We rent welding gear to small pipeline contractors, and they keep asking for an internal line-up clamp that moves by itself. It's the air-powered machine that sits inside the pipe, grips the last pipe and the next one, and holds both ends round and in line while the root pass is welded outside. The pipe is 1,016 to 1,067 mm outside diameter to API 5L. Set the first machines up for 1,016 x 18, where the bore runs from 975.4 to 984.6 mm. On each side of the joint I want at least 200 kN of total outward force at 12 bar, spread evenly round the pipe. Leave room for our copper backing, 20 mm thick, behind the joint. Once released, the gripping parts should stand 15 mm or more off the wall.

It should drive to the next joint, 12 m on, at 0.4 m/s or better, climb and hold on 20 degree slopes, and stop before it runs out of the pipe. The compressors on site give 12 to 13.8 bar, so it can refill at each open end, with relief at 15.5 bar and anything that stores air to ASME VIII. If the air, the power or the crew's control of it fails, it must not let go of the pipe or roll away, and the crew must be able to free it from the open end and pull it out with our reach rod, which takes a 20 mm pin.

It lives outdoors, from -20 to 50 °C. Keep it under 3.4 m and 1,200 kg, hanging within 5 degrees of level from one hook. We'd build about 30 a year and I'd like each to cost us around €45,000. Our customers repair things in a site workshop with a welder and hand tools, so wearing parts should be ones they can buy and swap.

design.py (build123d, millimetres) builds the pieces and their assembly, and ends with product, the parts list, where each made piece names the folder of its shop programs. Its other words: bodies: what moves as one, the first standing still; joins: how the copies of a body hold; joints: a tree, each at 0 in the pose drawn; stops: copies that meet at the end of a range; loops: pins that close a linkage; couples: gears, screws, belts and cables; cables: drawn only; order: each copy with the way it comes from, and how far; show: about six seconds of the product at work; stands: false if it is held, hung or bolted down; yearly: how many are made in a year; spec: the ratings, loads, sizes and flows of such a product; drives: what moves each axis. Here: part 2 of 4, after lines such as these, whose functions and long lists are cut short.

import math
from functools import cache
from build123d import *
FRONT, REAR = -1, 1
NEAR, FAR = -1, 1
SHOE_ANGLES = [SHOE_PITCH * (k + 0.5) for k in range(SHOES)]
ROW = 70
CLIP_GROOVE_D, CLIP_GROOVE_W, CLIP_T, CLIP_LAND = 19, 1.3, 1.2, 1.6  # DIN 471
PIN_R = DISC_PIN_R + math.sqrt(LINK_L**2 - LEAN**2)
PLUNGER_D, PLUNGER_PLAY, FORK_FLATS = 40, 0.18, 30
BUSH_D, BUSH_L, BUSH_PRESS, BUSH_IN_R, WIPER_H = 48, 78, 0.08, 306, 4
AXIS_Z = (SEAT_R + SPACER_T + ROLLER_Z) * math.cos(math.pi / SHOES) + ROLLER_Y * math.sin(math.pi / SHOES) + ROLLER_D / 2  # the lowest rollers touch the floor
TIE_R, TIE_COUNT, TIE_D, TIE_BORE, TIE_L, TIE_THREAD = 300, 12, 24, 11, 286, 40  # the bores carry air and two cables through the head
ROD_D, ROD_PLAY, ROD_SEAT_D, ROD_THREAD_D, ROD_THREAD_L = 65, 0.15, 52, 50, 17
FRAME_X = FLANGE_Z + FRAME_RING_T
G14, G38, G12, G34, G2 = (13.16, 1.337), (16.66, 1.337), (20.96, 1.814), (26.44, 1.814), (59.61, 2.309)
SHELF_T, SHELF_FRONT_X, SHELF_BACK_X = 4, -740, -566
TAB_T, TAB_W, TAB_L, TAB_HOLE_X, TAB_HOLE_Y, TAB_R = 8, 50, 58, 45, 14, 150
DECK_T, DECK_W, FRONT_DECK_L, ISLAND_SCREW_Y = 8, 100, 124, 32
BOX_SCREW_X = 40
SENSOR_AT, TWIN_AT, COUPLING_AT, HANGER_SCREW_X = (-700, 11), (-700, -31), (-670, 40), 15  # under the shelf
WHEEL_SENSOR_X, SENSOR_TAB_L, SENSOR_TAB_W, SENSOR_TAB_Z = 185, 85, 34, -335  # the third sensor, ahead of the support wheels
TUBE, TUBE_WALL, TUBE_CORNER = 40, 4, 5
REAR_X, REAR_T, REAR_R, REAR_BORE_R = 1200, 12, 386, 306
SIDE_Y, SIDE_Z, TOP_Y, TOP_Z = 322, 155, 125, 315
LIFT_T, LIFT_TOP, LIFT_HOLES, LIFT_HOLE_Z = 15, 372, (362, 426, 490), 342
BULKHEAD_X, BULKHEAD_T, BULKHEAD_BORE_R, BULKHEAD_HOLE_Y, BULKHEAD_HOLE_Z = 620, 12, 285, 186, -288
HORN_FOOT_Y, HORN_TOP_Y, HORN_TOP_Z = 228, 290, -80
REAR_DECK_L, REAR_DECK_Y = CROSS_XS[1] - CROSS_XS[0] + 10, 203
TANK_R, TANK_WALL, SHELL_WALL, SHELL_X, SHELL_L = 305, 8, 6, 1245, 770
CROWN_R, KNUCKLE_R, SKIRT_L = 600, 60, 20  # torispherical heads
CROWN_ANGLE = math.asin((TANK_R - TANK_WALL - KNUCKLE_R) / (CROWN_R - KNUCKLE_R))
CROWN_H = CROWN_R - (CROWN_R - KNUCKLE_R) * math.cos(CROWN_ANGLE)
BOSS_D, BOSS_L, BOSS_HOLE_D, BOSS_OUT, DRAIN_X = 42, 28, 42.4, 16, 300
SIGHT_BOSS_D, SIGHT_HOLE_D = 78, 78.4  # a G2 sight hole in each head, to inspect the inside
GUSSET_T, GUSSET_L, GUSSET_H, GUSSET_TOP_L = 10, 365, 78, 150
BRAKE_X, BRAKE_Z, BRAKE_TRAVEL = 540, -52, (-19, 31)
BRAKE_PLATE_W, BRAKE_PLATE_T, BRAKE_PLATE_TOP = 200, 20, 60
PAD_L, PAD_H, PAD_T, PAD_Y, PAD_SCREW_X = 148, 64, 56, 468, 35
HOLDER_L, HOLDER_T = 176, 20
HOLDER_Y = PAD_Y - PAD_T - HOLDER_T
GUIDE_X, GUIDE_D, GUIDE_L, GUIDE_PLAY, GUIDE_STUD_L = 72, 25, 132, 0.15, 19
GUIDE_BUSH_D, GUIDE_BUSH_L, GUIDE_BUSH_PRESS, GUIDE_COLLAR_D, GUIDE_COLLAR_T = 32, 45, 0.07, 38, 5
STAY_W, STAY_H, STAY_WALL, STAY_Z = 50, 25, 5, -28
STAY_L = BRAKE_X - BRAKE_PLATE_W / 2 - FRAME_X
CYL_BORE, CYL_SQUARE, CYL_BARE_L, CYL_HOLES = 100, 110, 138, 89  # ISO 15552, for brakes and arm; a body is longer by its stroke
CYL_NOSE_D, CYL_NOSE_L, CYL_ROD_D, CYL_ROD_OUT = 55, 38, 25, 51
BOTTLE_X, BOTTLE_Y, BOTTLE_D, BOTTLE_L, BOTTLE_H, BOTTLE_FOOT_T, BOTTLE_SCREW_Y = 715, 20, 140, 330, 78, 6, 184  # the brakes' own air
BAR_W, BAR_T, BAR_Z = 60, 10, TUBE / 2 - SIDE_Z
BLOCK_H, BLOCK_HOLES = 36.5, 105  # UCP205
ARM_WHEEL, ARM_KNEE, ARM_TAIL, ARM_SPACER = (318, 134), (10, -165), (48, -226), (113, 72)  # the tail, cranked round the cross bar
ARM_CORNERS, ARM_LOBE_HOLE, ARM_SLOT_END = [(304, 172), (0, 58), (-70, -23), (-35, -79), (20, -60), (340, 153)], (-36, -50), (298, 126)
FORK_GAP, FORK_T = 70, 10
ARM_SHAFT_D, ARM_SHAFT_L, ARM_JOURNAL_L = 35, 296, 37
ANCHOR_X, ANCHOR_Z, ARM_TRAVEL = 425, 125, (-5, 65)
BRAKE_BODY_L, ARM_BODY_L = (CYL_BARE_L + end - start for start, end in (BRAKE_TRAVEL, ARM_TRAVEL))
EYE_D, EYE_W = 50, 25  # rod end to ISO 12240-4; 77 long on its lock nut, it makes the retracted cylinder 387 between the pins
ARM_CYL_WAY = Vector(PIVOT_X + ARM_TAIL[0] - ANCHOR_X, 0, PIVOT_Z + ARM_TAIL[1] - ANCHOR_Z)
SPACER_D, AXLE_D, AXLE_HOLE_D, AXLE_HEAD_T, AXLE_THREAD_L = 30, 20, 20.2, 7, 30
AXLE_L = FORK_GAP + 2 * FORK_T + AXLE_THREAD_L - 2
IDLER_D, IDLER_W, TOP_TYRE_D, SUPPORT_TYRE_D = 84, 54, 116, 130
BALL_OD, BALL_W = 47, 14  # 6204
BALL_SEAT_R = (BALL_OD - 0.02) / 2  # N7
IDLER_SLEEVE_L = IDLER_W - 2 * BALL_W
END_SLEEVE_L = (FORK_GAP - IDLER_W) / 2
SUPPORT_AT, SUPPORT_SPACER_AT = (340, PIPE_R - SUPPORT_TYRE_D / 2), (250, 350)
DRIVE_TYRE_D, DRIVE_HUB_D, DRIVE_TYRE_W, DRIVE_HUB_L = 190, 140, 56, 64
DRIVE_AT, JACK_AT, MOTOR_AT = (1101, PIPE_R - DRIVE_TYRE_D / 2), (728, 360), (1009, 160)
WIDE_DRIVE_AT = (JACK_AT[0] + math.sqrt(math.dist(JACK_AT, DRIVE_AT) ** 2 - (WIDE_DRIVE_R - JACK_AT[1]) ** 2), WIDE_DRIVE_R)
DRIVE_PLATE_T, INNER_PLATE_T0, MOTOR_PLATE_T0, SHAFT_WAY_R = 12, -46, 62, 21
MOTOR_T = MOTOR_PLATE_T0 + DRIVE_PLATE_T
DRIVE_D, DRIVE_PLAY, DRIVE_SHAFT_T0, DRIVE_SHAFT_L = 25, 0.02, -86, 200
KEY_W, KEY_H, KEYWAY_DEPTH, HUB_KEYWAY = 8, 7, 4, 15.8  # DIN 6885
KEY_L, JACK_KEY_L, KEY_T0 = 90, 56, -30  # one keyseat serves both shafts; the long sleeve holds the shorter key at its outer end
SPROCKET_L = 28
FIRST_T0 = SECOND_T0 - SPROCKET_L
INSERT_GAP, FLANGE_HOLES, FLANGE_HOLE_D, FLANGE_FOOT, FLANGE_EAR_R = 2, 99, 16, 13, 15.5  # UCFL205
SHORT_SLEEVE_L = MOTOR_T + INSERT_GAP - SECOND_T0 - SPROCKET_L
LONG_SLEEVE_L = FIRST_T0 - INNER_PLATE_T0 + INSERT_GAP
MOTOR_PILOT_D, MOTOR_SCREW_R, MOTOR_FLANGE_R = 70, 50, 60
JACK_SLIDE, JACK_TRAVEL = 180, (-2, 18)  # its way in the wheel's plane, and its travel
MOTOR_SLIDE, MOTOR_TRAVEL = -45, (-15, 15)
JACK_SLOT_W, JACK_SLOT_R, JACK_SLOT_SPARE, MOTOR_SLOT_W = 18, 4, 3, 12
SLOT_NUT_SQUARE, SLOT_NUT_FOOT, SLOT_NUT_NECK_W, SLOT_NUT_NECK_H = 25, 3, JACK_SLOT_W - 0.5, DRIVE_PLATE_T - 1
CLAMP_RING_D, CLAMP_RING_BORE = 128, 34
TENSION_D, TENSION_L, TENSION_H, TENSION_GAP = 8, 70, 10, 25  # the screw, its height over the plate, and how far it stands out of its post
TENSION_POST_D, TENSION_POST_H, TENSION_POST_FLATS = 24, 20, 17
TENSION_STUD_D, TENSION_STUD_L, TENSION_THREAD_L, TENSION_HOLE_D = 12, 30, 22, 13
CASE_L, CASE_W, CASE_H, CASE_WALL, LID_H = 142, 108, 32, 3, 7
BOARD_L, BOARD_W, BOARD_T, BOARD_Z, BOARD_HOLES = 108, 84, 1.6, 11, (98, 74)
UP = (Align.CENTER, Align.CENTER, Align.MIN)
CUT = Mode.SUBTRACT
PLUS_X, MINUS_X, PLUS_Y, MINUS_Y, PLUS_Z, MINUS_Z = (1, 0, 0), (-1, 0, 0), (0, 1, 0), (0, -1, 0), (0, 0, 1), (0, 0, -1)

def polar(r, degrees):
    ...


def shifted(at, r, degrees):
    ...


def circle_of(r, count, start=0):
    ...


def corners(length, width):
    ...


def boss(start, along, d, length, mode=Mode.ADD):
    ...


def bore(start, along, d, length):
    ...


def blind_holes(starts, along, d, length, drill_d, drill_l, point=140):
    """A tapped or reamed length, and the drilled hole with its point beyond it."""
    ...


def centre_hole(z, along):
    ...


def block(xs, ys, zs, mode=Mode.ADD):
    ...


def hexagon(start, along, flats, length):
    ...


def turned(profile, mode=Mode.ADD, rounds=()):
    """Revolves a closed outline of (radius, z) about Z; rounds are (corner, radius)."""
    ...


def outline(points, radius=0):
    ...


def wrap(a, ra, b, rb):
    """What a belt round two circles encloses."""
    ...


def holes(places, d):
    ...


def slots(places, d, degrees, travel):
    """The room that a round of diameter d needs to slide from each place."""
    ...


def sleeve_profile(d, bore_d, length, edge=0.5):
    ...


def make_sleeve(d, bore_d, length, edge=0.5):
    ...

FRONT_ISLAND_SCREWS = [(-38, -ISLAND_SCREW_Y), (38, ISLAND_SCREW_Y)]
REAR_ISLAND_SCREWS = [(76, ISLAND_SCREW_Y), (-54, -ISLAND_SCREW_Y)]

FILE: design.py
@cache
def make_bulkhead():
    """Hangs between the lower rails, and ties the wheel plates to the drive plates; its horns back the brake plates."""
    inner, top, foot = SIDE_Y - TUBE / 2, TUBE / 2 - SIDE_Z, -SIDE_Z - TUBE / 2 - 5
    horn = [(HORN_FOOT_Y, foot), (inner, foot), (inner, top), (SIDE_Y, top), (SIDE_Y, HORN_TOP_Z), (HORN_TOP_Y, HORN_TOP_Z)]
    with BuildPart() as part:
        with BuildSketch():
            Circle(REAR_R)
            holes([(0, 0)], 2 * BULKHEAD_BORE_R)
            with Locations((0, REAR_R - SIDE_Z - TUBE / 2)):
                Rectangle(3 * REAR_R, 2 * REAR_R, mode=CUT)
            for side in (-1, 1):
                add(outline([(side * y, z) for y, z in horn]))
                holes([(side * BULKHEAD_HOLE_Y, BULKHEAD_HOLE_Z)], 12)
        extrude(amount=BULKHEAD_T)
    return part.part


@cache
def make_wheel_plate():
    x, r = SUPPORT_AT
    with BuildPart() as part:
        with BuildSketch() as sketch:
            add(outline([(FRAME_X, 322), (FRAME_X + 60, 296), (BULKHEAD_X, 296), (BULKHEAD_X, 380), (x + 190, 392), (x, r + 28), (x - 110, 396), (FRAME_X, 382)]))
            fillet([v for v in sketch.vertices() if FRAME_X + 1 < v.X < BULKHEAD_X - 1], 30)
            holes([SUPPORT_AT], AXLE_HOLE_D)
            holes([SUPPORT_SPACER_AT], 13.5)
        extrude(amount=FORK_T)
    return part.part


FLANGE_BOLTS = [(x + dx, r) for x, r in (DRIVE_AT, WIDE_DRIVE_AT) for dx in (-FLANGE_HOLES / 2, FLANGE_HOLES / 2)]
MOTOR_SCREWS = [(MOTOR_AT[0] + x, MOTOR_AT[1] + y) for x, y in circle_of(MOTOR_SCREW_R, 4, 45)]
JACK_SLOT_L = FLANGE_HOLES + SLOT_NUT_SQUARE + JACK_TRAVEL[1] - JACK_TRAVEL[0] + 2 * JACK_SLOT_SPARE
JACK_POST_AT = shifted(JACK_AT, -FLANGE_HOLES / 2 - FLANGE_EAR_R - TENSION_GAP - TENSION_POST_FLATS / 2, JACK_SLIDE)
MOTOR_POST_AT = shifted(MOTOR_AT, -MOTOR_FLANGE_R - TENSION_GAP - TENSION_POST_FLATS / 2, MOTOR_SLIDE)


def drive_plate_sketch(inner_edge, outer_edge):
    front = BULKHEAD_X + BULKHEAD_T
    with BuildSketch() as sketch:
        add(outline([(front, 296), *inner_edge, (REAR_X, 312), (REAR_X, 378), (REAR_X - 16, 464), *outer_edge, (front, 378)]))
        fillet([v for v in sketch.vertices() if front + 1 < v.X < REAR_X - 1], 20)
        slots([JACK_AT], 2 * SHAFT_WAY_R, JACK_SLIDE, JACK_TRAVEL)
        with Locations(shifted(JACK_AT, sum(JACK_TRAVEL) / 2, JACK_SLIDE)):
            RectangleRounded(JACK_SLOT_L, JACK_SLOT_W, JACK_SLOT_R, mode=CUT)
        holes([JACK_POST_AT], TENSION_HOLE_D)
        add(wrap(DRIVE_AT, SHAFT_WAY_R, WIDE_DRIVE_AT, SHAFT_WAY_R), mode=CUT)
        holes(FLANGE_BOLTS, 12)
    return sketch.sketch


@cache
def make_drive_plate():
    with BuildPart() as part:
        extrude(drive_plate_sketch([(REAR_X - 90, 296)], [(JACK_AT[0] - 60, 412)]), DRIVE_PLATE_T)
    return part.part


@cache
def make_motor_plate():
    x, r = MOTOR_AT
    with BuildPart() as part:
        with BuildSketch():
            add(drive_plate_sketch([(x - 190, 296), (x - 62, r - 68), (x + 68, r - 68), (x + 85, 312)], [(JACK_AT[0] + 130, 425), (JACK_AT[0] + 60, 398), (JACK_AT[0] - 60, 398)]))
            slots([MOTOR_AT], MOTOR_PILOT_D + 0.5, MOTOR_SLIDE, MOTOR_TRAVEL)
            slots(MOTOR_SCREWS, MOTOR_SLOT_W, MOTOR_SLIDE, MOTOR_TRAVEL)
            holes([MOTOR_POST_AT], TENSION_HOLE_D)
        extrude(amount=DRIVE_PLATE_T)
    return part.part


CLAMP_RING_HOLES = circle_of(MOTOR_SCREW_R, 4, 45)


@cache
def make_motor_clamp_ring():
    """Bridges the slots: the motor's screws squeeze the motor plate between this ring and the gearbox."""
    with BuildPart() as part:
        with BuildSketch():
            Circle(CLAMP_RING_D / 2)
            holes([(0, 0)], CLAMP_RING_BORE)
            holes(CLAMP_RING_HOLES, 9)
        extrude(amount=DRIVE_PLATE_T)
    return part.part


@cache
def make_slot_nut():
    """A T-nut for the jackshaft's bearings; its foot is thin, to pass the wheel's chain."""
    with BuildPart() as part:
        with Locations((0, 0, -SLOT_NUT_FOOT)):
            Box(SLOT_NUT_SQUARE, SLOT_NUT_SQUARE, SLOT_NUT_FOOT, align=UP)
        Box(SLOT_NUT_SQUARE, SLOT_NUT_NECK_W, SLOT_NUT_NECK_H, align=UP)
        bore((0, 0, -SLOT_NUT_FOOT), PLUS_Z, 12, SLOT_NUT_FOOT + SLOT_NUT_NECK_H)
    return part.part


TENSION_POST_OUTSIDE = [(TENSION_STUD_D / 2 - 1.2, -TENSION_STUD_L), (TENSION_STUD_D / 2, 1.2 - TENSION_STUD_L), (TENSION_STUD_D / 2, 0), (TENSION_POST_D / 2, 0),
                        (TENSION_POST_D / 2, TENSION_POST_H - 1), (TENSION_POST_D / 2 - 1, TENSION_POST_H)]


@cache
def make_tension_post():
    """Its screw pushes a bearing or the gearbox along X, against the pull of the chain."""
    with BuildPart() as part:
        turned([(0, -TENSION_STUD_L), *TENSION_POST_OUTSIDE, (0, TENSION_POST_H)])
        for side in (-1, 1):
            block((side * TENSION_POST_FLATS / 2, side * TENSION_POST_D), (-TENSION_POST_D, TENSION_POST_D), (0, TENSION_POST_H), CUT)
        bore((-TENSION_POST_FLATS / 2, 0, TENSION_H), PLUS_X, TENSION_D, TENSION_POST_FLATS)
    return part.part


BRAKE_FOOT = -SIDE_Z + TUBE / 2 - BRAKE_Z


@cache
def make_brake_plate():
    with BuildPart() as part:
        with BuildSketch():
            with Locations((0, (BRAKE_FOOT + BRAKE_PLATE_TOP) / 2)):
                Rectangle(BRAKE_PLATE_W, BRAKE_PLATE_TOP - BRAKE_FOOT)
            holes([(0, 0)], CYL_NOSE_D + 0.3)
            holes([(-GUIDE_X, 0), (GUIDE_X, 0)], GUIDE_BUSH_D)
            holes(corners(CYL_HOLES, CYL_HOLES), 11)
        extrude(amount=BRAKE_PLATE_T)
    return part.part


@cache
def make_brake_stay():
    with BuildPart() as part:
        block((0, STAY_L), (-STAY_W / 2, STAY_W / 2), (0, STAY_H))
        block((0, STAY_L), (STAY_WALL - STAY_W / 2, STAY_W / 2 - STAY_WALL), (STAY_WALL, STAY_H), CUT)
    return part.part


BAR_SCREWS = [(0, BOTTLE_Y - BOTTLE_SCREW_Y), (0, BOTTLE_Y + BOTTLE_SCREW_Y)]


@cache
def make_bottle_bar():
    with BuildPart() as part:
        with BuildSketch():
            Rectangle(BAR_W, 2 * SIDE_Y)
            holes(BAR_SCREWS, 8)
        extrude(amount=BAR_T)
    return part.part


@cache
def make_fork_bridge():
    """Ties a pair of wheel plates together behind their wheel."""
    with BuildPart() as part:
        with BuildSketch():
            Rectangle(BAR_W, FORK_GAP)
            holes([(0, 0)], 16)
        extrude(amount=BAR_T)
    return part.part


@cache
def make_rear_deck():
    with BuildPart() as part:
        with BuildSketch():
            RectangleRounded(REAR_DECK_L, DECK_W, 6)
            holes(REAR_ISLAND_SCREWS, 6)
        extrude(amount=DECK_T)
    return part.part


@cache
def make_sensor_tab():
    """Stands on the rear frame ring; X = 0 is its welded edge."""
    with BuildPart() as part:
        with BuildSketch():
            with Locations((SENSOR_TAB_L / 2, 0)):
                Rectangle(SENSOR_TAB_L, SENSOR_TAB_W)
            holes([(WHEEL_SENSOR_X - FRAME_X + dx, 0) for dx in (-HANGER_SCREW_X, HANGER_SCREW_X)], 5.5)
        extrude(amount=SHELF_T)
    return part.part


# ---------------------------------------------------------------- tank
SHELL_GAP = 0.01  # the rolled edges meet


@cache
def make_tank_shell():
    with BuildPart() as part:
        with BuildSketch():
            Circle(TANK_R)
            holes([(0, 0)], 2 * (TANK_R - SHELL_WALL))
        extrude(amount=SHELL_L)
        bore((0, 0, DRAIN_X), MINUS_X, BOSS_HOLE_D, TANK_R)
    return part.part


def head_point(t, part):
    """A point of the tank head, t outside its inner face: 0 to 1 along the crown, 1 to 2 along the knuckle."""
    if part <= 1:
        return (CROWN_R + t) * math.sin(CROWN_ANGLE * part), CROWN_R - (CROWN_R + t) * math.cos(CROWN_ANGLE * part)
    angle = CROWN_ANGLE + (math.pi / 2 - CROWN_ANGLE) * (part - 1)
    return TANK_R - TANK_WALL - KNUCKLE_R + (KNUCKLE_R + t) * math.sin(angle), CROWN_H - (KNUCKLE_R + t) * math.cos(angle)


@cache
def make_tank_head():
    with BuildPart() as part:
        with BuildSketch(Plane.XZ):
            with BuildLine():
                for t in (0, TANK_WALL):
                    ThreePointArc(*[head_point(t, k) for k in (0, 0.5, 1)])
                    ThreePointArc(*[head_point(t, k) for k in (1, 1.5, 2)])
                Line(head_point(0, 0), head_point(TANK_WALL, 0))
                Polyline(head_point(0, 2), (TANK_R - TANK_WALL, CROWN_H + SKIRT_L), (TANK_R, CROWN_H + SKIRT_L), head_point(TANK_WALL, 2))
            make_face()
        revolve(axis=Axis.Z)
        bore((0, 0, -2 * TANK_WALL), PLUS_Z, SIGHT_HOLE_D, 4 * TANK_WALL)
    return part.part


def boss_outside(d):
    return [(d / 2 - 1, 0), (d / 2, 1), (d / 2, BOSS_L - 1), (d / 2 - 1, BOSS_L)]


def make_boss(d, port):
    with BuildPart() as part:
        turned(boss_outside(d) + [(port[0] / 2, BOSS_L), (port[0] / 2, 0)])
    return part.part


@cache
def make_tank_boss():
    return make_boss(BOSS_D, G34)


@cache
def make_sight_boss():
    return make_boss(SIGHT_BOSS_D, G2)


@cache
def make_gusset():
    with BuildPart() as part:
        extrude(outline([(0, 0), (GUSSET_L, 0), (GUSSET_L, 14), (GUSSET_TOP_L, GUSSET_H), (0, GUSSET_H)]), GUSSET_T)
    return part.part


# ---------------------------------------------------------------- brakes, arm, wheels
@cache
def make_pad_holder():
    with BuildPart() as part:
        with BuildSketch():
            RectangleRounded(HOLDER_L, PAD_H, 5)
            holes([(0, 0)], 20)
            holes([(-GUIDE_X, 0), (GUIDE_X, 0)], 16)
            holes([(-PAD_SCREW_X, 0), (PAD_SCREW_X, 0)], 11)
        extrude(amount=HOLDER_T)
    return part.part


GUIDE_FLATS = (22, -22, -8)  # across, from, to


def guide_outside(relief=True):
    r = (GUIDE_D - GUIDE_PLAY) / 2
    return [(r - 1, -GUIDE_L), (r, 1 - GUIDE_L), (r, -0.5), (r - 0.5, 0), *([(6.6, 0), (6.6, 3), (8, 3)] if relief else [(8, 0)]), (8, GUIDE_STUD_L - 1.4), (6.6, GUIDE_STUD_L)]


@cache
def make_guide_rod():
    with BuildPart() as part:
        turned([(0, -GUIDE_L), *guide_outside(), (0, GUIDE_STUD_L)])
        for side in (-1, 1):
            block((-GUIDE_D, GUIDE_D), (side * GUIDE_FLATS[0] / 2, side * GUIDE_D), GUIDE_FLATS[1:], CUT)
    return part.part


GUIDE_BUSH_OUTSIDE = [(GUIDE_BUSH_D / 2 - 0.5, -GUIDE_BUSH_L), ((GUIDE_BUSH_D + GUIDE_BUSH_PRESS) / 2, 1.5 - GUIDE_BUSH_L), ((GUIDE_BUSH_D + GUIDE_BUSH_PRESS) / 2, 0), (GUIDE_COLLAR_D / 2, 0),
                      (GUIDE_COLLAR_D / 2, GUIDE_COLLAR_T - 0.5), (GUIDE_COLLAR_D / 2 - 0.5, GUIDE_COLLAR_T)]
GUIDE_BUSH_INSIDE = [(GUIDE_D / 2 + 0.5, -GUIDE_BUSH_L), (GUIDE_D / 2, 0.5 - GUIDE_BUSH_L), (GUIDE_D / 2, GUIDE_COLLAR_T - 0.5), (GUIDE_D / 2 + 0.5, GUIDE_COLLAR_T)]


@cache
def make_guide_bush():
    with BuildPart() as part:
        turned(GUIDE_BUSH_OUTSIDE + GUIDE_BUSH_INSIDE[::-1])
    return part.part


@cache
def make_arm_plate():
    with BuildPart() as part:
        with BuildSketch():
            add(wrap((30, 8), 58, ARM_WHEEL, 30))
            add(wrap((8, 0), 42, ARM_KNEE, 28))
            add(wrap(ARM_KNEE, 28, ARM_TAIL, 24))
            add(outline(ARM_CORNERS, 4))
            holes([(0, 0)], ARM_SHAFT_D + 0.3)
            holes([ARM_TAIL], AXLE_HOLE_D)
            add(wrap(ARM_WHEEL, AXLE_HOLE_D / 2, ARM_SLOT_END, AXLE_HOLE_D / 2), mode=CUT)
            holes([ARM_LOBE_HOLE], 10)
            holes([ARM_SPACER], 13.5)
        extrude(amount=FORK_T)
    return part.part


def shaft_outside(length):
    r = (DRIVE_D - DRIVE_PLAY) / 2
    return [(r - 1, 0), (r, 1), (r, length - 1), (r - 1, length)]


def arm_journal(stock=0):
    """One end of the arm's shaft, from its tip to the body."""
    r = (DRIVE_D - DRIVE_PLAY) / 2 + stock
    return [(r - 1, 0), (r, 1), (r, ARM_JOURNAL_L), (ARM_SHAFT_D / 2 - 0.5, ARM_JOURNAL_L), (ARM_SHAFT_D / 2, ARM_JOURNAL_L + 0.5)]


@cache
def make_arm_shaft():
    with BuildPart() as part:
        turned([(0, 0), *arm_journal(), *[(r, ARM_SHAFT_L - z) for r, z in arm_journal()[::-1]], (0, ARM_SHAFT_L)])
    return part.part


SPACER_OUTSIDE = [(SPACER_D / 2 - 1, 0), (SPACER_D / 2, 1), (SPACER_D / 2, FORK_GAP - 1), (SPACER_D / 2 - 1, FORK_GAP)]


@cache
def make_fork_spacer():
    with BuildPart() as part:
        turned([(0, 0), *SPACER_OUTSIDE, (0, FORK_GAP)])
        for z, way in ((0, PLUS_Z), (FORK_GAP, MINUS_Z)):
            blind_holes([(0, 0, z)], way, 12, 19, 10.2, 25)
    return part.part


AXLE_HEAD_D, AXLE_FLATS = 34, 27
AXLE_OUTSIDE = [(AXLE_D / 2 - 1.8, -AXLE_L), (AXLE_D / 2 - 0.01, 1.8 - AXLE_L), (AXLE_D / 2 - 0.01, 0), (AXLE_HEAD_D / 2, 0), (AXLE_HEAD_D / 2, AXLE_HEAD_T - 1), (AXLE_HEAD_D / 2 - 1, AXLE_HEAD_T)]


@cache
def make_axle():
    with BuildPart() as part:
        turned([(0, -AXLE_L), *AXLE_OUTSIDE, (0, AXLE_HEAD_T)])
        centre_hole(-AXLE_L, PLUS_Z)
        for side in (-1, 1):
            block((-AXLE_D, AXLE_D), (side * AXLE_FLATS / 2, side * AXLE_D), (0, AXLE_HEAD_T), CUT)
    return part.part


IDLER_OUTSIDE = [(IDLER_D / 2 - 1, 0), (IDLER_D / 2, 2), (IDLER_D / 2, IDLER_W - 2), (IDLER_D / 2 - 1, IDLER_W)]
IDLER_INSIDE = [(BALL_SEAT_R + 0.6, 0), (BALL_SEAT_R, 0.6), (BALL_SEAT_R, BALL_W), (20.5, BALL_W), (20.5, IDLER_W - BALL_W), (BALL_SEAT_R, IDLER_W - BALL_W),
                (BALL_SEAT_R, IDLER_W - 0.6), (BALL_SEAT_R + 0.6, IDLER_W)]


@cache
def make_idler_hub():
    with BuildPart() as part:
        turned(IDLER_OUTSIDE + IDLER_INSIDE[::-1])
    return part.part


IDLER_SLEEVE, END_SLEEVE = (27, AXLE_D + 0.2, IDLER_SLEEVE_L), (27, AXLE_D + 0.2, END_SLEEVE_L)
EYE_SLEEVE = (27, AXLE_D + 0.2, (FORK_GAP - EYE_W) / 2 - 0.1)
SHORT_SLEEVE, LONG_SLEEVE = (33, DRIVE_D + 0.2, SHORT_SLEEVE_L), (33, DRIVE_D + 0.2, LONG_SLEEVE_L)


@cache
def make_idler_sleeve():
    return make_sleeve(*IDLER_SLEEVE)


@cache
def make_end_sleeve():
    return make_sleeve(*END_SLEEVE)


@cache
def make_eye_sleeve():
    return make_sleeve(*EYE_SLEEVE)


@cache
def make_short_sleeve():
    return make_sleeve(*SHORT_SLEEVE)


@cache
def make_long_sleeve():
    return make_sleeve(*LONG_SLEEVE)


KEY_Z = KEY_T0 - DRIVE_SHAFT_T0 + KEY_L / 2


@cache
def make_drive_shaft():
    with BuildPart() as part:
        turned([(0, 0), *shaft_outside(DRIVE_SHAFT_L), (0, DRIVE_SHAFT_L)])
        with BuildSketch(Plane.YZ.offset(DRIVE_D / 2 - KEYWAY_DEPTH)):
            with Locations((0, KEY_Z)):
                SlotOverall(KEY_L, KEY_W, rotation=90)
        extrude(amount=KEY_H, mode=CUT)
    return part.part


def keyed_bore(length):
    bore((0, 0, 0), PLUS_Z, DRIVE_D, length)
    block((0, HUB_KEYWAY), (-KEY_W / 2, KEY_W / 2), (0, length), CUT)


RIM_Z = (DRIVE_HUB_L - DRIVE_TYRE_W) / 2
DRIVE_HUB_OUTSIDE = [(24, 0), (24, RIM_Z), (DRIVE_HUB_D / 2 - 1, RIM_Z), (DRIVE_HUB_D / 2, RIM_Z + 2), (DRIVE_HUB_D / 2, DRIVE_HUB_L - RIM_Z - 2),
                     (DRIVE_HUB_D / 2 - 1, DRIVE_HUB_L - RIM_Z), (24, DRIVE_HUB_L - RIM_Z), (24, DRIVE_HUB_L)]
DRIVE_HUB_INSIDE = sleeve_profile(DRIVE_HUB_D, DRIVE_D, DRIVE_HUB_L)[:1] + sleeve_profile(DRIVE_HUB_D, DRIVE_D, DRIVE_HUB_L)[:4:-1]


@cache
def make_drive_hub():
    with BuildPart() as part:
        turned(DRIVE_HUB_OUTSIDE + DRIVE_HUB_INSIDE[::-1])
        keyed_bore(DRIVE_HUB_L)
    return part.part


@cache
def make_receiver_board():
    with BuildPart() as part:
        with BuildSketch():
            Rectangle(BOARD_L, BOARD_W)
            holes(corners(*BOARD_HOLES), 3.2)
        extrude(amount=BOARD_T)
    return part.part


# ---------------------------------------------------------------- standard parts
SOCKET_HEADS = {3: (5.5, 2.5), 4: (7, 3), 5: (8.5, 4), 6: (10, 5), 8: (13, 6), 10: (16, 8), 12: (18, 10), 16: (24, 14)}  # head, key
HEX_NUTS = {8: (13, 6.8), 10: (16, 8.4), 12: (18, 10.8), 16: (24, 14.8), 20: (30, 18), 24: (36, 21.5)}  # across flats, height
WASHER_M10, WASHER_M12 = (20, 10.5, 2), (24, 13, 2.5)  # ISO 7089


@cache
def make_cap_screw(d, length):
    head, key = SOCKET_HEADS[d]
    with BuildPart() as part:
        turned([(0, -length), (d * 0.45, -length), (d / 2, d * 0.05 - length), (d / 2, 0), (head / 2, 0), (head / 2, 0.9 * d), (head * 0.44, d), (0, d)])
        with BuildSketch(Plane.XY.offset(d)):
            RegularPolygon(key / 2, 6, major_radius=False)
        extrude(amount=-0.55 * d, mode=CUT)
    return part.part


@cache
def make_hex_screw(d, length):
    flats, height = HEX_NUTS[d][0], 0.64 * d
    with BuildPart() as part:
        hexagon((0, 0, 0), PLUS_Z, flats, height)
        turned([(0, 0), (0.58 * flats, 0), (0.58 * flats, height - 0.05 * flats), (flats / 2, height), (0, height)], Mode.INTERSECT)
        turned([(0, -length), (d * 0.45, -length), (d / 2, d * 0.05 - length), (d / 2, 0), (0, 0)])
    return part.part


@cache
def make_button_screw(d, length):
    head_r, height, top_r = 0.875 * d, 0.55 * d, 0.4 * d
    with BuildPart() as part:
        with BuildSketch(Plane.XZ):
            with BuildLine():
                Polyline((top_r, height), (0, height), (0, -length), (d * 0.45, -length), (d / 2, d * 0.05 - length), (d / 2, 0), (head_r, 0), (head_r, 0.1 * d))
                RadiusArc((top_r, height), (head_r, 0.1 * d), d)
            make_face()
        revolve(axis=Axis.Z)
        with BuildSketch(Plane.XY.offset(height)):
            RegularPolygon(0.3 * d, 6, major_radius=False)
        extrude(amount=-0.35 * d, mode=CUT)
    return part.part


@cache
def make_nut(d, collar=0):
    flats, height = HEX_NUTS[d]
    with BuildPart() as part:
        hexagon((0, 0, 0), PLUS_Z, flats, height)
        edge = 0.062 * flats
        turned([(0, 0), (flats / 2, 0), (0.58 * flats, edge), (0.58 * flats, height - edge), (flats / 2, height), (0, height)], Mode.INTERSECT)
        if collar:
            boss((0, 0, height), PLUS_Z, 0.9 * flats, collar)
        bore((0, 0, 0), PLUS_Z, d, height + collar)
    return part.part


@cache
def make_pin(d, length, edge=0.6):
    with BuildPart() as part:
        turned([(0, 0), (d / 2 - edge, 0), (d / 2, edge), (d / 2, length - edge), (d / 2 - edge, length), (0, length)])
    return part.part


@cache
def make_set_screw(d, length):
    with BuildPart() as part:
        turned([(0, -length), (d / 2 - 0.6, -length), (d / 2, 0.6 - length), (d / 2, 0), (0, 0)])
        with BuildSketch():
            RegularPolygon(d / 4, 6, major_radius=False)
        extrude(amount=-0.39 * length, mode=CUT)
    return part.part


@cache
def make_ring(d, bore_d, length):
    with BuildPart() as part:
        boss((0, 0, 0), PLUS_Z, d, length)
        bore((0, 0, 0), PLUS_Z, bore_d, length)
    return part.part


@cache
def make_o_ring(bore_d, cord):
    with BuildPart() as part:
        Torus((bore_d + cord) / 2, cord / 2)
    return part.part


@cache
def make_circlip():
    r = CLIP_GROOVE_D / 2
    with BuildPart() as part:
        with BuildSketch():
            with Locations((0, 0.6)):
                Circle(r + 2)
            with Locations((0, -r - 1.5)):
                RectangleRounded(11, 5, 1.5)
                Rectangle(2, 8, mode=CUT)
            holes([(0, 0)], CLIP_GROOVE_D)
            holes([(-3.2, -r - 1.8), (3.2, -r - 1.8)], 2)
        extrude(amount=CLIP_T)
    return part.part


@cache
def make_wiper():
    lip = (PLUNGER_D - PLUNGER_PLAY) / 2 - 0.1
    with BuildPart() as part:
        turned([(lip + 1.2, 0), (BUSH_D / 2 + 0.04, 0), (BUSH_D / 2 + 0.04, WIPER_H), (lip, WIPER_H), (lip + 1.2, WIPER_H - 2)])
    return part.part


LOCK_NUT_T = 14


@cache
def make_lock_nut():
    with BuildPart() as part:
        turned([(ROD_THREAD_D / 2, 0), (31, 0), (35, 3), (35, LOCK_NUT_T), (ROD_THREAD_D / 2, LOCK_NUT_T)])
        with PolarLocations(35, 4):
            Box(5, 6, LOCK_NUT_T, align=UP, mode=CUT)
    return part.part


@cache
def make_key(length):
    with BuildPart() as part:
        with BuildSketch(Plane.YZ):
            SlotOverall(length, KEY_W, rotation=90)
        extrude(amount=KEY_H)
    return part.part


@cache
def make_tyre(d, bore_d, width):
    with BuildPart() as part:
        with BuildSketch(Plane.XZ) as section:
            with BuildLine():
                Polyline((d / 2 - 2, 0), (bore_d / 2, 0), (bore_d / 2, width), (d / 2 - 2, width))
                ThreePointArc((d / 2 - 2, width), (d / 2, width / 2), (d / 2 - 2, 0))
            make_face()
            fillet(section.vertices().group_by(Axis.X)[-1], 4)
        revolve(axis=Axis.Z)
    return part.part


INSERT_L, INSERT_SET_Z = 34, 29.5


def insert_seat(z):
    bore((0, 0, z - 10), PLUS_Z, 44, 2 * INSERT_L)
    bore((0, 0, z + 5.9), PLUS_Z, 52.1, 15.2)


@cache
def make_bearing_insert():
    with BuildPart() as part:
        turned([(DRIVE_D / 2, 0), (17, 0), (17, 6), (26, 6), (26, 21), (17, 21), (17, INSERT_L), (DRIVE_D / 2, INSERT_L)])
        bore((0, 0, INSERT_SET_Z), PLUS_X, 6, 20)  # one of its two set screws is drawn
    return part.part


@cache
def make_flange_bearing():
    with BuildPart() as part:
        with BuildSketch():
            for side in (-1, 1):
                add(wrap((0, 0), 34, (side * FLANGE_HOLES / 2, 0), FLANGE_EAR_R))
            holes([(-FLANGE_HOLES / 2, 0), (FLANGE_HOLES / 2, 0)], FLANGE_HOLE_D)
        extrude(amount=FLANGE_FOOT)
        boss((0, 0, 0), PLUS_Z, 66, 27)
        insert_seat(INSERT_GAP)
    return part.part


BLOCK_FOOT, BLOCK_MID = 16, 13.5

@cache
def make_pillow_block():
    """Z is the shaft's axis, and the foot lies toward +Y."""
    with BuildPart() as part:
        block((-70, 70), (BLOCK_H - BLOCK_FOOT, BLOCK_H), (BLOCK_MID - 19, BLOCK_MID + 19))
        boss((0, 0, 2), PLUS_Z, 70, 23)
        block((-35, 35), (0, BLOCK_H), (2, 25))
        insert_seat(0)
        with BuildSketch(Plane.XZ):
            with Locations((-BLOCK_HOLES / 2, BLOCK_MID), (BLOCK_HOLES / 2, BLOCK_MID)):
                SlotOverall(19, 13)
        extrude(amount=-BLOCK_H, mode=CUT)
    return part.part


def pitch_radius(pitch, teeth):
    return pitch / 2 / math.sin(math.pi / teeth)


TOOTH_TIP = 0.53  # of the roller's diameter, over the pitch circle


@cache
def make_sprocket(chain, teeth):
    pitch, roller, tooth_w, _, _ = chain
    r = pitch_radius(pitch, teeth)
    with BuildPart() as part:
        with BuildSketch(Plane.XY.offset((SPROCKET_L - tooth_w) / 2)):
            Circle(r + TOOTH_TIP * roller)
            with PolarLocations(r, teeth):
                Circle(roller / 2 + 0.1, mode=CUT)
                Polygon(*[(x * roller, y * roller) for x, y in ((-0.2, -0.46), (0.7, -0.82), (0.7, 0.82), (-0.2, 0.46))], align=None, mode=CUT)
        extrude(amount=tooth_w)
        boss((0, 0, 0), PLUS_Z, min(2 * r - 13, 50), SPROCKET_L)
        keyed_bore(SPROCKET_L)
    return part.part


@cache
def make_chain(chain, a, teeth_a, b, teeth_b):
    """Two rows of side plates astride the teeth."""
    pitch, roller, tooth_w, width, plate = chain
    band = lambda out: wrap(a, pitch_radius(pitch, teeth_a) + out, b, pitch_radius(pitch, teeth_b) + out)
    with BuildPart() as part:
        extrude(band(plate / 2), width / 2, both=True)
        extrude(band(-plate / 2), width, both=True, mode=CUT)
        extrude(band(TOOTH_TIP * roller + 0.05), tooth_w / 2 + 0.2, both=True, mode=CUT)
    return part.part


@cache
def make_brake_pad():
    with BuildPart() as part:
        Box(PAD_L, PAD_H, PAD_T, align=UP)
        fillet(part.edges().filter_by_position(Axis.Z, 1, PAD_T), 6)
        for side in (-1, 1):
            bore((side * PAD_SCREW_X, 0, 0), PLUS_Z, 10, 20)
    return part.part


# ---------------------------------------------------------------- bought air and electric units
TAIL_L = 30
MAIN_HOSE, WORK_HOSE, PILOT_HOSE, SIGNAL_HOSE, FILL_HOSE = 16, 14, 10, 8, 20


def hose_tails(ports):
    """A hexagon and a crimped sleeve at each port: name: (place, direction, hose diameter)."""
    for start, along, d in ports.values():
        hexagon(Vector(start) - Vector(along) * 4, along, d + 4, 12)
        boss(start, along, d + 3, TAIL_L)
        bore(Vector(start) + Vector(along) * (TAIL_L - 8), along, d - 5, 8)


def stem(thread, length, flats, height, above=0):
    boss((0, 0, above), MINUS_Z, thread[0], length + above)
    hexagon((0, 0, above), PLUS_Z, flats, height)


def gauge(start, along, d, length):
    boss(start, along, d, length)
    bore(Vector(start) + Vector(along) * (length - 1.5), along, d - 6, 2)


TIE_TAIL_PORTS = {"hose": ((0, 0, 4), PLUS_Z, MAIN_HOSE)}


@cache
def make_hose_tail():
    with BuildPart() as part:
        boss((0, 0, 0), MINUS_Z, G14[0], 11)
        hose_tails(TIE_TAIL_PORTS)
        bore((0, 0, -11), PLUS_Z, 8, 50)
    return part.part


@cache
def make_tie_gland():
    with BuildPart() as part:
        stem(G14, 9, 17, 5)
        turned([(0, 5), (7.5, 5), (7.5, 16), (5.5, 20), (0, 20)])
        bore((0, 0, -9), PLUS_Z, 6.5, 30)
    return part.part


@cache
def make_breather():
    with BuildPart() as part:
        stem(G14, 11, 17, 8)
        turned([(0, 8), (7, 8), (7, 34), (14, 40), (14, 62), (9, 72), (0, 72)])
    return part.part


HOLDING_H, EXHAUST_Z = 26, 36  # the holding valve is the hexagon under the quick exhaust
HOLDING_PORTS = {"open": ((0, 16, HOLDING_H / 2), PLUS_Y, SIGNAL_HOSE)}
EXHAUST_PORTS = {"in": ((26, 0, EXHAUST_Z), PLUS_X, WORK_HOSE)}


@cache
def make_holding_valve():
    with BuildPart() as part:
        stem(G12, 15, 32, HOLDING_H)
        hose_tails(HOLDING_PORTS)
        bore((0, 0, HOLDING_H), MINUS_Z, G12[0], 13)
    return part.part


@cache
def make_quick_exhaust():
    with BuildPart() as part:
        stem(G12, 12, 27, 6)
        boss((0, 0, 6), PLUS_Z, 24, 12)
        boss((0, -16, EXHAUST_Z), PLUS_Y, 58, 34)
        boss((0, -16, EXHAUST_Z), MINUS_Y, 42, 8)
        boss((0, -24, EXHAUST_Z), MINUS_Y, 18, 28)
        hose_tails(EXHAUST_PORTS)
    return part.part


REGULATOR_PORTS = {FRONT: {"in": ((84, -30, 32), (polar(1, 145)[0], 0, polar(1, 145)[1]), MAIN_HOSE), "through": ((50, -12, 24), MINUS_Y, MAIN_HOSE)},
                   REAR: {"in": ((130, 0, 30), PLUS_X, WORK_HOSE)}}


@cache
def make_regulator(side):
    with BuildPart() as part:
        stem(G38, 11, 20, 12, 3)
        block((-11, 11), (-11, 11), (15, 41))
        boss((0, 0, 30), PLUS_X, 17, 66)
        block((64, 130), (-21, 21), (12, 48))
        gauge((108, 0, 48), PLUS_Z, 43, 17)
        boss((111, -21, 30), MINUS_Y, 28, 36)
        if side == FRONT:
            boss((86, -21, 30), MINUS_Y, 21, 20)
            block((38, 64), (-12, 12), (12, 40))
        hose_tails(REGULATOR_PORTS[side])
    return part.part


TAB_HOLES = [(TAB_HOLE_X, -TAB_HOLE_Y), (TAB_HOLE_X, TAB_HOLE_Y)]


def valve_foot():
    block((TAB_HOLE_X - 13, TAB_L + 6), (-23, 23), (-15, 0))
    for x, y in TAB_HOLES:
        bore((x, y, 0), MINUS_Z, 6, 13)


HAND_PORTS = {"out": ((77, -23, -18), MINUS_Y, PILOT_HOSE), "in": ((77, -23, 4), MINUS_Y, PILOT_HOSE)}


@cache
def make_hand_valve():
    with BuildPart() as part:
        valve_foot()
        block((TAB_L + 2, TAB_L + 34), (-23, 23), (-32, 16))
        lever = Vector(-0.1, 0.55, 0.83).normalized()
        boss((76, 0, 10), lever, 8, 40)
        boss(Vector(76, 0, 10) + lever * 30, lever, 16, 58)
        hose_tails(HAND_PORTS)
    return part.part


FILL_PORTS = {"in": ((80, 0, 30), PLUS_Z, FILL_HOSE), "out": ((80, 0, -56), MINUS_Z, MAIN_HOSE), "gauge": ((88, 15, -14), (*polar(1, 60), 0), WORK_HOSE)}


@cache
def make_fill_valve():
    with BuildPart() as part:
        valve_foot()
        boss((80, 0, -56), PLUS_Z, 38, 66)
        hexagon((80, 0, 10), PLUS_Z, 32, 20)
        boss((80, 0, -14), PLUS_X, 14, 30)
        block((108, 111), (-9, 9), (-84, -4))
        hose_tails(FILL_PORTS)
    return part.part


STOP_PORTS = {"in": ((48, -54, -30), PLUS_X, PILOT_HOSE), "out": ((38, 40, -30), PLUS_Y, PILOT_HOSE)}
STOP_PLUG, STOP_BRANCH, WHEEL_BRANCH = ((-6, -17, -42), MINUS_Y), ((-16, -17, -50), MINUS_Y), ((-16, -17, -32), MINUS_Y)  # a plug with two branches, from which the sensors' cables go on


@cache
def make_stop_valve():
    with BuildPart() as part:
        block((16, TAB_L + 2), (-40, 40), (-56, 0))
        for x, y in TAB_HOLES:
            bore((x, y, 0), MINUS_Z, 6, 13)
        block((-26, 16), (-17, 17), (-58, -22))
        hexagon((-34, 0, -40), PLUS_X, 17, 8)
        boss((38, -40, -30), MINUS_Y, 20, 26)
        hose_tails(STOP_PORTS)
    return part.part


HANGER_HOLES = [(-HANGER_SCREW_X, 0), (HANGER_SCREW_X, 0)]
SENSOR_PLUG, SENSOR_BRANCH = ((25, 0, -32), PLUS_X), ((25, 0, -42), PLUS_X)  # the first sensor has a Y plug, from which its twin is fed
COUPLING_PORTS = {"front": ((25, -8, -14), PLUS_X, SIGNAL_HOSE), "rear": ((25, 8, -14), PLUS_X, SIGNAL_HOSE)}


def hanger(width, height):
    """The body of a unit that hangs under the shelf."""
    block((-25, 25), (-width / 2, width / 2), (-height, 0))
    for x, y in HANGER_HOLES:
        bore((x, y, 0), MINUS_Z, 5, 10)


@cache
def make_pipe_sensor():
    with BuildPart() as part:
        hanger(20, 48)
        bore((0, 0, -48), PLUS_Z, 14, 1.5)
    return part.part


@cache
def make_release_coupling():
    with BuildPart() as part:
        hanger(32, 28)
        hexagon((0, 0, -28), MINUS_Z, 17, 8)
        boss((0, 0, -28), MINUS_Z, 12, 30)
        bore((0, 0, -58), PLUS_Z, 7.2, 24)
        hose_tails(COUPLING_PORTS)
    return part.part


BOTTLE_NECK_Z = BOTTLE_L / 2 + 8  # the brake valve is screwed into the bottle, with no hose between
BRAKE_VALVE_PORTS = {**{name: ((x, 30, z), PLUS_Y, SIGNAL_HOSE) for name, x, z in (("near on", -14, 22), ("near off", -14, 62), ("in", 14, 22), ("pilot", 14, 62))},
                     "far on": ((-30, 12, 22), MINUS_X, SIGNAL_HOSE), "far off": ((-30, -12, 22), MINUS_X, SIGNAL_HOSE)}


@cache
def make_reserve_bottle():
    """Z is its axis, and its foot lies toward -Y."""
    with BuildPart() as part:
        Cylinder(BOTTLE_D / 2, BOTTLE_L)
        fillet(part.edges().filter_by(GeomType.CIRCLE), 35)
        boss((0, 0, 0), PLUS_Z, 32, BOTTLE_NECK_Z)
        block((-25, 25), (-BOTTLE_H, BOTTLE_FOOT_T - BOTTLE_H), (-BOTTLE_SCREW_Y - 12, BOTTLE_SCREW_Y + 12))
        block((-25, 25), (-BOTTLE_H, 0), (-BOTTLE_L / 3, BOTTLE_L / 3))
        for side in (-1, 1):
            bore((0, -BOTTLE_H, side * BOTTLE_SCREW_Y), PLUS_Y, 9, BOTTLE_FOOT_T)
        bore((0, 0, BOTTLE_NECK_Z), MINUS_Z, G12[0], 16)
    return part.part


@cache
def make_brake_valve():
    with BuildPart() as part:
        stem(G12, 15, 27, 10)
        block((-30, 30), (-30, 30), (10, 74))
        hose_tails(BRAKE_VALVE_PORTS)
    return part.part


ISLAND_H = 34
GAUGE_AT = (-82, 22, ISLAND_H)
FRONT_ISLAND_PORTS = {"in": ((10, -42, 18), MINUS_Y, MAIN_HOSE), "expand": ((-124, 0, 10), MINUS_Z, WORK_HOSE),
                      "pilot": ((-46, 42, 22), PLUS_Y, PILOT_HOSE), "release": ((-24, 42, 22), PLUS_Y, SIGNAL_HOSE), "open": ((-66, 42, 22), PLUS_Y, SIGNAL_HOSE)}
FRONT_ISLAND_PLUG = ((-140, -24, 22), MINUS_X)


@cache
def make_front_island():
    with BuildPart() as part:
        block((-140, 48), (-42, 42), (0, ISLAND_H))
        block((-140, -52), (-42, 42), (0, 10), CUT)
        hose_tails(FRONT_ISLAND_PORTS)
        for x, y in FRONT_ISLAND_SCREWS:
            bore((x, y, 0), PLUS_Z, 6.6, ISLAND_H)
        bore(GAUGE_AT, MINUS_Z, G14[0], 13)
    return part.part


GAUGE_PORTS = {"in": ((24, 0, 20), PLUS_X, WORK_HOSE)}


@cache
def make_tank_gauge():
    with BuildPart() as part:
        stem(G14, 11, 17, 9)
        block((-12, 24), (-10, 10), (9, 31))
        boss((0, 0, 31), PLUS_Z, 9, 18)
        hexagon((-40, 0, 20), PLUS_X, 15, 28)
        boss((-40, 0, 20), MINUS_X, 11, 24)
        gauge((-62, 0, 20), MINUS_X, 54, 28)
        hose_tails(GAUGE_PORTS)
    return part.part


REAR_ISLAND_PORTS = {
    "in": ((-28, 48, 22), PLUS_Y, MAIN_HOSE), "far ahead": ((14, 48, 22), PLUS_Y, WORK_HOSE), "far back": ((54, 48, 22), PLUS_Y, WORK_HOSE),
    "near ahead": ((-74, -36, ISLAND_H), PLUS_Z, WORK_HOSE), "near back": ((-32, -36, ISLAND_H), PLUS_Z, WORK_HOSE), "pilot exhaust": ((-66, -48, 18), MINUS_Y, SIGNAL_HOSE),
    "pilot": ((-88, -12, 48), MINUS_X, PILOT_HOSE), "return": ((-88, 10, 48), MINUS_X, WORK_HOSE), "expand": ((-88, 34, 48), MINUS_X, WORK_HOSE),
    **{name: ((-88, y, 16), MINUS_X, SIGNAL_HOSE) for name, y in zip(("brake", "open", "reserve", "arm up", "arm down", "release"), range(-40, 41, 16))},
}
REAR_ISLAND_PLUG = ((-48, 45, ISLAND_H + 18), PLUS_Y)


@cache
def make_rear_island():
    with BuildPart() as part:
        block((-88, 88), (-48, 48), (0, ISLAND_H))
        with Locations((0, 12, ISLAND_H)), GridLocations(32, 0, 4, 1):
            Box(28, 66, 32, align=UP)
        block((-88, -68), (-22, 48), (ISLAND_H, 60))
        hose_tails(REAR_ISLAND_PORTS)
        for x, y in REAR_ISLAND_SCREWS:
            bore((x, y, 0), PLUS_Z, 6.6, ISLAND_H)
    return part.part


SERVICE_FOOT = 14
SERVICE_PORTS = {"in": ((45, 24, -66), PLUS_Y, MAIN_HOSE), "rear": ((-28, 24, -66), PLUS_Y, MAIN_HOSE), "front": ((-32, -24, -66), MINUS_Y, MAIN_HOSE)}


@cache
def make_service_unit():
    """Filter, regulator and oiler; it hangs under its deck."""
    with BuildPart() as part:
        block((-84, 84), (-42, 42), (-SERVICE_FOOT, 0))
        block((-66, 66), (-24, 24), (-84, -SERVICE_FOOT))
        for x, d, length in ((44, 42, 48), (0, 32, 34), (-44, 42, 48)):
            boss((x, 0, -84), MINUS_Z, d, length)
        gauge((14, -24, -50), MINUS_Y, 42, 16)
        hose_tails(SERVICE_PORTS)
        for x, y in REAR_ISLAND_SCREWS:
            bore((x, y, 0), MINUS_Z, 6.6, SERVICE_FOOT)
    return part.part


TANK_VALVE_PORTS = {"in": ((0, 0, 66), PLUS_Z, MAIN_HOSE), "out": ((0, 24, 42), PLUS_Y, MAIN_HOSE)}


@cache
def make_tank_valve():
    with BuildPart() as part:
        stem(G2, 22, 70, 14)
        block((-24, 24), (-24, 24), (14, 66))
        boss((-24, 0, 42), MINUS_X, 24, 46)
        boss((0, -24, 42), MINUS_Y, 14, 14)
        block((-8, 62), (-41, -38), (33, 51))
        hose_tails(TANK_VALVE_PORTS)
    return part.part


@cache
def make_tank_plug():
    with BuildPart() as part:
        stem(G2, 22, 70, 9)
    return part.part


@cache
def make_drain_cock():
    with BuildPart() as part:
        stem(G34, 16, 32, 9)
        boss((0, 0, 9), PLUS_Z, 16, 12)
    return part.part


# The cylinders' Z runs along the rod, with zero at the front face.
CYL_PISTON_T = 30
BRAKE_PORTS = {"off": ((0, CYL_SQUARE / 2, -40), PLUS_Y, SIGNAL_HOSE), "on": ((0, CYL_SQUARE / 2, 20 - BRAKE_BODY_L), PLUS_Y, SIGNAL_HOSE)}
ARM_PORTS = {"down": ((CYL_SQUARE / 2, 0, -20), PLUS_X, SIGNAL_HOSE), "up": ((CYL_SQUARE / 2, 0, 20 - ARM_BODY_L), PLUS_X, SIGNAL_HOSE)}
ARM_CLEVIS_L, CYL_PISTON_Z = 41, 88  # both from the back face


def cylinder_body(length, travel, ports):
    for z0, z1, side, corner in ((-length, 40 - length, CYL_SQUARE, 8), (-length, 0, CYL_SQUARE - 4, 16), (-52, 0, CYL_SQUARE, 8)):
        with BuildSketch(Plane.XY.offset(z0)) as sketch:
            RectangleRounded(side, side, corner)
        extrude(sketch.sketch, z1 - z0)
    boss((0, 0, 0), PLUS_Z, CYL_NOSE_D, CYL_NOSE_L)
    hose_tails(ports)
    bore((0, 0, CYL_PISTON_Z - length + travel[0]), PLUS_Z, CYL_BORE, CYL_PISTON_T + travel[1] - travel[0])
    bore((0, 0, CYL_PISTON_Z - length), PLUS_Z, CYL_ROD_D + 0.1, length)


def cylinder_rod(length, end):
    start = CYL_PISTON_Z - length
    boss((0, 0, start), PLUS_Z, CYL_BORE - 0.1, CYL_PISTON_T)
    boss((0, 0, start), PLUS_Z, CYL_ROD_D, end - start)


@cache
def make_brake_cylinder():
    with BuildPart() as part:
        cylinder_body(BRAKE_BODY_L, BRAKE_TRAVEL, BRAKE_PORTS)
        for x, y in corners(CYL_HOLES, CYL_HOLES):
            bore((x, y, 0), MINUS_Z, 10, 18)
    return part.part


BRAKE_ROD_END = HOLDER_Y - SIDE_Y


@cache
def make_brake_rod():
    with BuildPart() as part:
        cylinder_rod(BRAKE_BODY_L, BRAKE_ROD_END)
        boss((0, 0, BRAKE_ROD_END), PLUS_Z, 20, HOLDER_T - 1)
    return part.part


ARM_EYE_Z = ARM_CYL_WAY.length - ARM_BODY_L - ARM_CLEVIS_L


@cache
def make_arm_cylinder():
    pin = -ARM_BODY_L - ARM_CLEVIS_L
    with BuildPart() as part:
        cylinder_body(ARM_BODY_L, ARM_TRAVEL, ARM_PORTS)
        width = FORK_GAP + 2 * FORK_T - 0.2
        block((-width / 2, width / 2), (-19, 19), (pin, -ARM_BODY_L))
        boss((-width / 2, 0, pin), PLUS_X, 38, width)
        block((-LIFT_T / 2 - 0.3, LIFT_T / 2 + 0.3), (-20, 20), (pin - 20, -ARM_BODY_L - 2), CUT)
        bore((-width / 2, 0, pin), PLUS_X, AXLE_D + 0.05, width)
    return part.part


@cache
def make_arm_rod():
    with BuildPart() as part:
        shoulder = CYL_ROD_OUT - ARM_TRAVEL[0]
        cylinder_rod(ARM_BODY_L, shoulder)
        hexagon((0, 0, shoulder), PLUS_Z, 30, 10)
        boss((0, 0, shoulder), PLUS_Z, 20, ARM_EYE_Z - shoulder)
        boss((-EYE_W / 2, 0, ARM_EYE_Z), PLUS_X, EYE_D, EYE_W)
        bore((-EYE_W / 2, 0, ARM_EYE_Z), PLUS_X, AXLE_D + 0.05, EYE_W)
    return part.part


# The air motor's Z runs outward from the motor plate, its Y toward the machine's axis.
GEARBOX_L, MOTOR_UP = 92, (0, *polar(1, 30))
MOTOR_PORTS = {"clockwise": ((-20, 38, 150), MOTOR_UP, WORK_HOSE), "anticlockwise": ((20, 38, 150), MOTOR_UP, WORK_HOSE)}
MOTOR_SHAFT_END = FIRST_T0 - MOTOR_T


@cache
def make_gearbox():
    with BuildPart() as part:
        turned([(0, -10), (MOTOR_PILOT_D / 2, -10), (MOTOR_PILOT_D / 2, 0), (MOTOR_FLANGE_R, 0), (MOTOR_FLANGE_R, 16), (55, 20), (53, 60), (42, GEARBOX_L), (0, GEARBOX_L)])
        bore((0, 0, -10), PLUS_Z, 32.1, 60)
        bore((0, 0, 30), PLUS_Z, 50, 20)
        for x, y in circle_of(MOTOR_SCREW_R, 4, 45):
            bore((x, y, 0), PLUS_Z, 8, 15)
    return part.part


@cache
def make_air_motor():
    z = GEARBOX_L
    with BuildPart() as part:
        turned([(0, z), (45, z), (45, z + 12), (38, z + 14), (38, z + 84), (56, z + 88), (56, z + 104), (44, z + 112), (26, z + 114), (22, z + 130), (0, z + 130)])
        block((-36, 36), (0, 42), (z + 22, z + 72))
        boss((0, -30, z + 46), MINUS_Y, 34, 44)
        with Locations((0, 0, z + 104)), PolarLocations(47, 6):
            Cylinder(6, 11, align=UP)
        hose_tails(MOTOR_PORTS)
    return part.part


@cache
def make_motor_shaft():
    end = MOTOR_SHAFT_END
    with BuildPart() as part:
        turned([(0, end + 0.5), (DRIVE_D / 2, end + 0.5), (DRIVE_D / 2, end + SPROCKET_L), (16, end + SPROCKET_L), (16, 30.1), (24.9, 30.1), (24.9, 49.9), (0, 49.9)])
        block((0, HUB_KEYWAY - 0.3), (-KEY_W / 2, KEY_W / 2), (end + 2, end + SPROCKET_L))
        bore((0, 0, end), PLUS_Z, 10, 22)
    return part.part


def supply_box(length, width, height):
    with BuildSketch() as sketch:
        RectangleRounded(length, width, 5)
    body = extrude(sketch.sketch, height)
    fillet(body.edges().group_by(Axis.Z)[-1], 3)
    for side in (-1, 1):
        bore((side * BOX_SCREW_X, 0, 0), PLUS_Z, 5, 10)


CHARGER, BATTERY = (124, 70, 34), (138, 94, 36)


@cache
def make_charger():
    with BuildPart() as part:
        supply_box(*CHARGER)
        bore((-CHARGER[0] / 2, -8, 18), PLUS_X, 16, 12)
    return part.part


@cache
def make_mains_plug():
    with BuildPart() as part:
        turned([(0, -12), (8, -12), (8, 0), (13, 0), (13, 26), (8, 34), (5, 58), (0, 58)])
    return part.part


@cache
def make_battery():
    with BuildPart() as part:
        supply_box(*BATTERY)
        block((BATTERY[0] / 2, BATTERY[0] / 2 + 4), (15, 35), (11, 25))  # the main switch
    return part.part


CASE_POSTS = corners(CASE_L - 14, CASE_W - 14)
GLAND_YS, GLAND_Z, AERIAL_YS = (-31.5, -10.5, 10.5, 31.5), 20, (-30, -12)
CASE_FOOT_THREAD = 7  # blind, so that no water gets in


@cache
def make_receiver_case():
    with BuildPart() as part:
        with BuildSketch():
            RectangleRounded(CASE_L, CASE_W, 7)
        extrude(amount=CASE_H)
        with BuildSketch(Plane.XY.offset(CASE_WALL)):
            RectangleRounded(CASE_L - 2 * CASE_WALL, CASE_W - 2 * CASE_WALL, 4)
            holes(CASE_POSTS, 11)
            holes([(-BOX_SCREW_X, 0), (BOX_SCREW_X, 0)], 12)
            holes(corners(*BOARD_HOLES), 7)
        extrude(amount=CASE_H, mode=CUT)
        block((-BOARD_L / 2, BOARD_L / 2), (-BOARD_W / 2, BOARD_W / 2), (BOARD_Z, CASE_H), CUT)
        block((-BOARD_L / 2, BOARD_L / 2), (-8, 8), (BOARD_Z - 2, CASE_H), CUT)
        for places, z, d, depth in ((CASE_POSTS, CASE_H - 12, 4, 12), (corners(*BOARD_HOLES), BOARD_Z - 6, 3, 6), ([(-BOX_SCREW_X, 0), (BOX_SCREW_X, 0)], 0, 5, CASE_FOOT_THREAD)):
            with Locations(*[(x, y, z) for x, y in places]):
                Cylinder(d / 2, depth, align=UP, mode=CUT)
        for y in GLAND_YS:
            bore((CASE_L / 2, y, GLAND_Z), MINUS_X, 12, CASE_WALL + 1)
        for y in AERIAL_YS:
            bore((-CASE_L / 2, y, GLAND_Z), PLUS_X, 12, CASE_WALL + 1)
    return part.part


@cache
def make_receiver_lid():
    with BuildPart() as part:
        with BuildSketch():
            RectangleRounded(CASE_L, CASE_W, 7)
        extrude(amount=LID_H)
        fillet(part.edges().group_by(Axis.Z)[-1], 2)
        with BuildSketch():
            RectangleRounded(CASE_L - 2 * CASE_WALL, CASE_W - 2 * CASE_WALL, 4)
            holes(CASE_POSTS, 11)
        extrude(amount=LID_H - CASE_WALL, mode=CUT)
        with Locations(*CASE_POSTS):
            Cylinder(2.25, LID_H, align=UP, mode=CUT)
    return part.part


@cache
def make_cable_gland():
    with BuildPart() as part:
        stem((12, 1.5), 8, 15, 3.5)
        turned([(0, 3.5), (6, 3.5), (6, 5.5), (8.35, 5.5), (8.35, 16), (6, 22), (0, 22)])
        bore((0, 0, -8), PLUS_Z, 6.5, 30)
    return part.part


# ---------------------------------------------------------------- places
AXIS = Pos(0, 0, AXIS_Z)
ENDS, SIDES = (FRONT, REAR), (NEAR, FAR)
STATIONS = [(end, angle) for end in ENDS for angle in SHOE_ANGLES]
TIE_ANGLES = [360 / TIE_COUNT * k for k in range(TIE_COUNT)]
PILOT_TIE, FEED_TIE, FILL_TIE, BREATHER_TIE, SENSOR_TIE, RELEASE_TIE, CABLE_TIE = 30, 60, 90, 120, 180, 270, 330
AIR_TIES = (PILOT_TIE, FEED_TIE, FILL_TIE, RELEASE_TIE)
HOSE_TIES = [(end, angle) for end in ENDS for angle in AIR_TIES] + [(REAR, BREATHER_TIE)]
HOUSING_TURN = {FRONT: 0, REAR: 120}
FLIP = Rot(180, 0, 0)


def radial(angle):
    return Vector(0, -math.sin(math.radians(angle)), math.cos(math.radians(angle)))


def tangent(angle):
    return radial(angle + 90)


def place(origin, z_dir=PLUS_Z, x_dir=PLUS_X):
    """A place measured from the middle of the head."""
    return AXIS * Location(Plane(origin, x_dir=x_dir, z_dir=z_dir))


def half(end, z=0, angle=0):
    """Z outward along the axis, X toward the clock angle."""
    return place((end * z, 0, 0), (end, 0, 0), radial(angle))


def station(end, angle, r):
    """Z outward along a plunger, X toward the other row."""
    return place(radial(angle) * r + Vector(end * ROW, 0, 0), radial(angle), (-end, 0, 0))


def spoke(angle, x=0, r=0, across=0):
    """X along the axis, Y outward at the clock angle."""
    return place((x, 0, 0), tangent(angle)) * Pos(0, r, across)


def fork_pin(end, angle):
    """Z along the pin, from under its head."""
    return place(radial(angle) * PIN_R + tangent(angle) * (FORK_FLATS / 2) + Vector(end * ROW, 0, 0), -tangent(angle), MINUS_X)
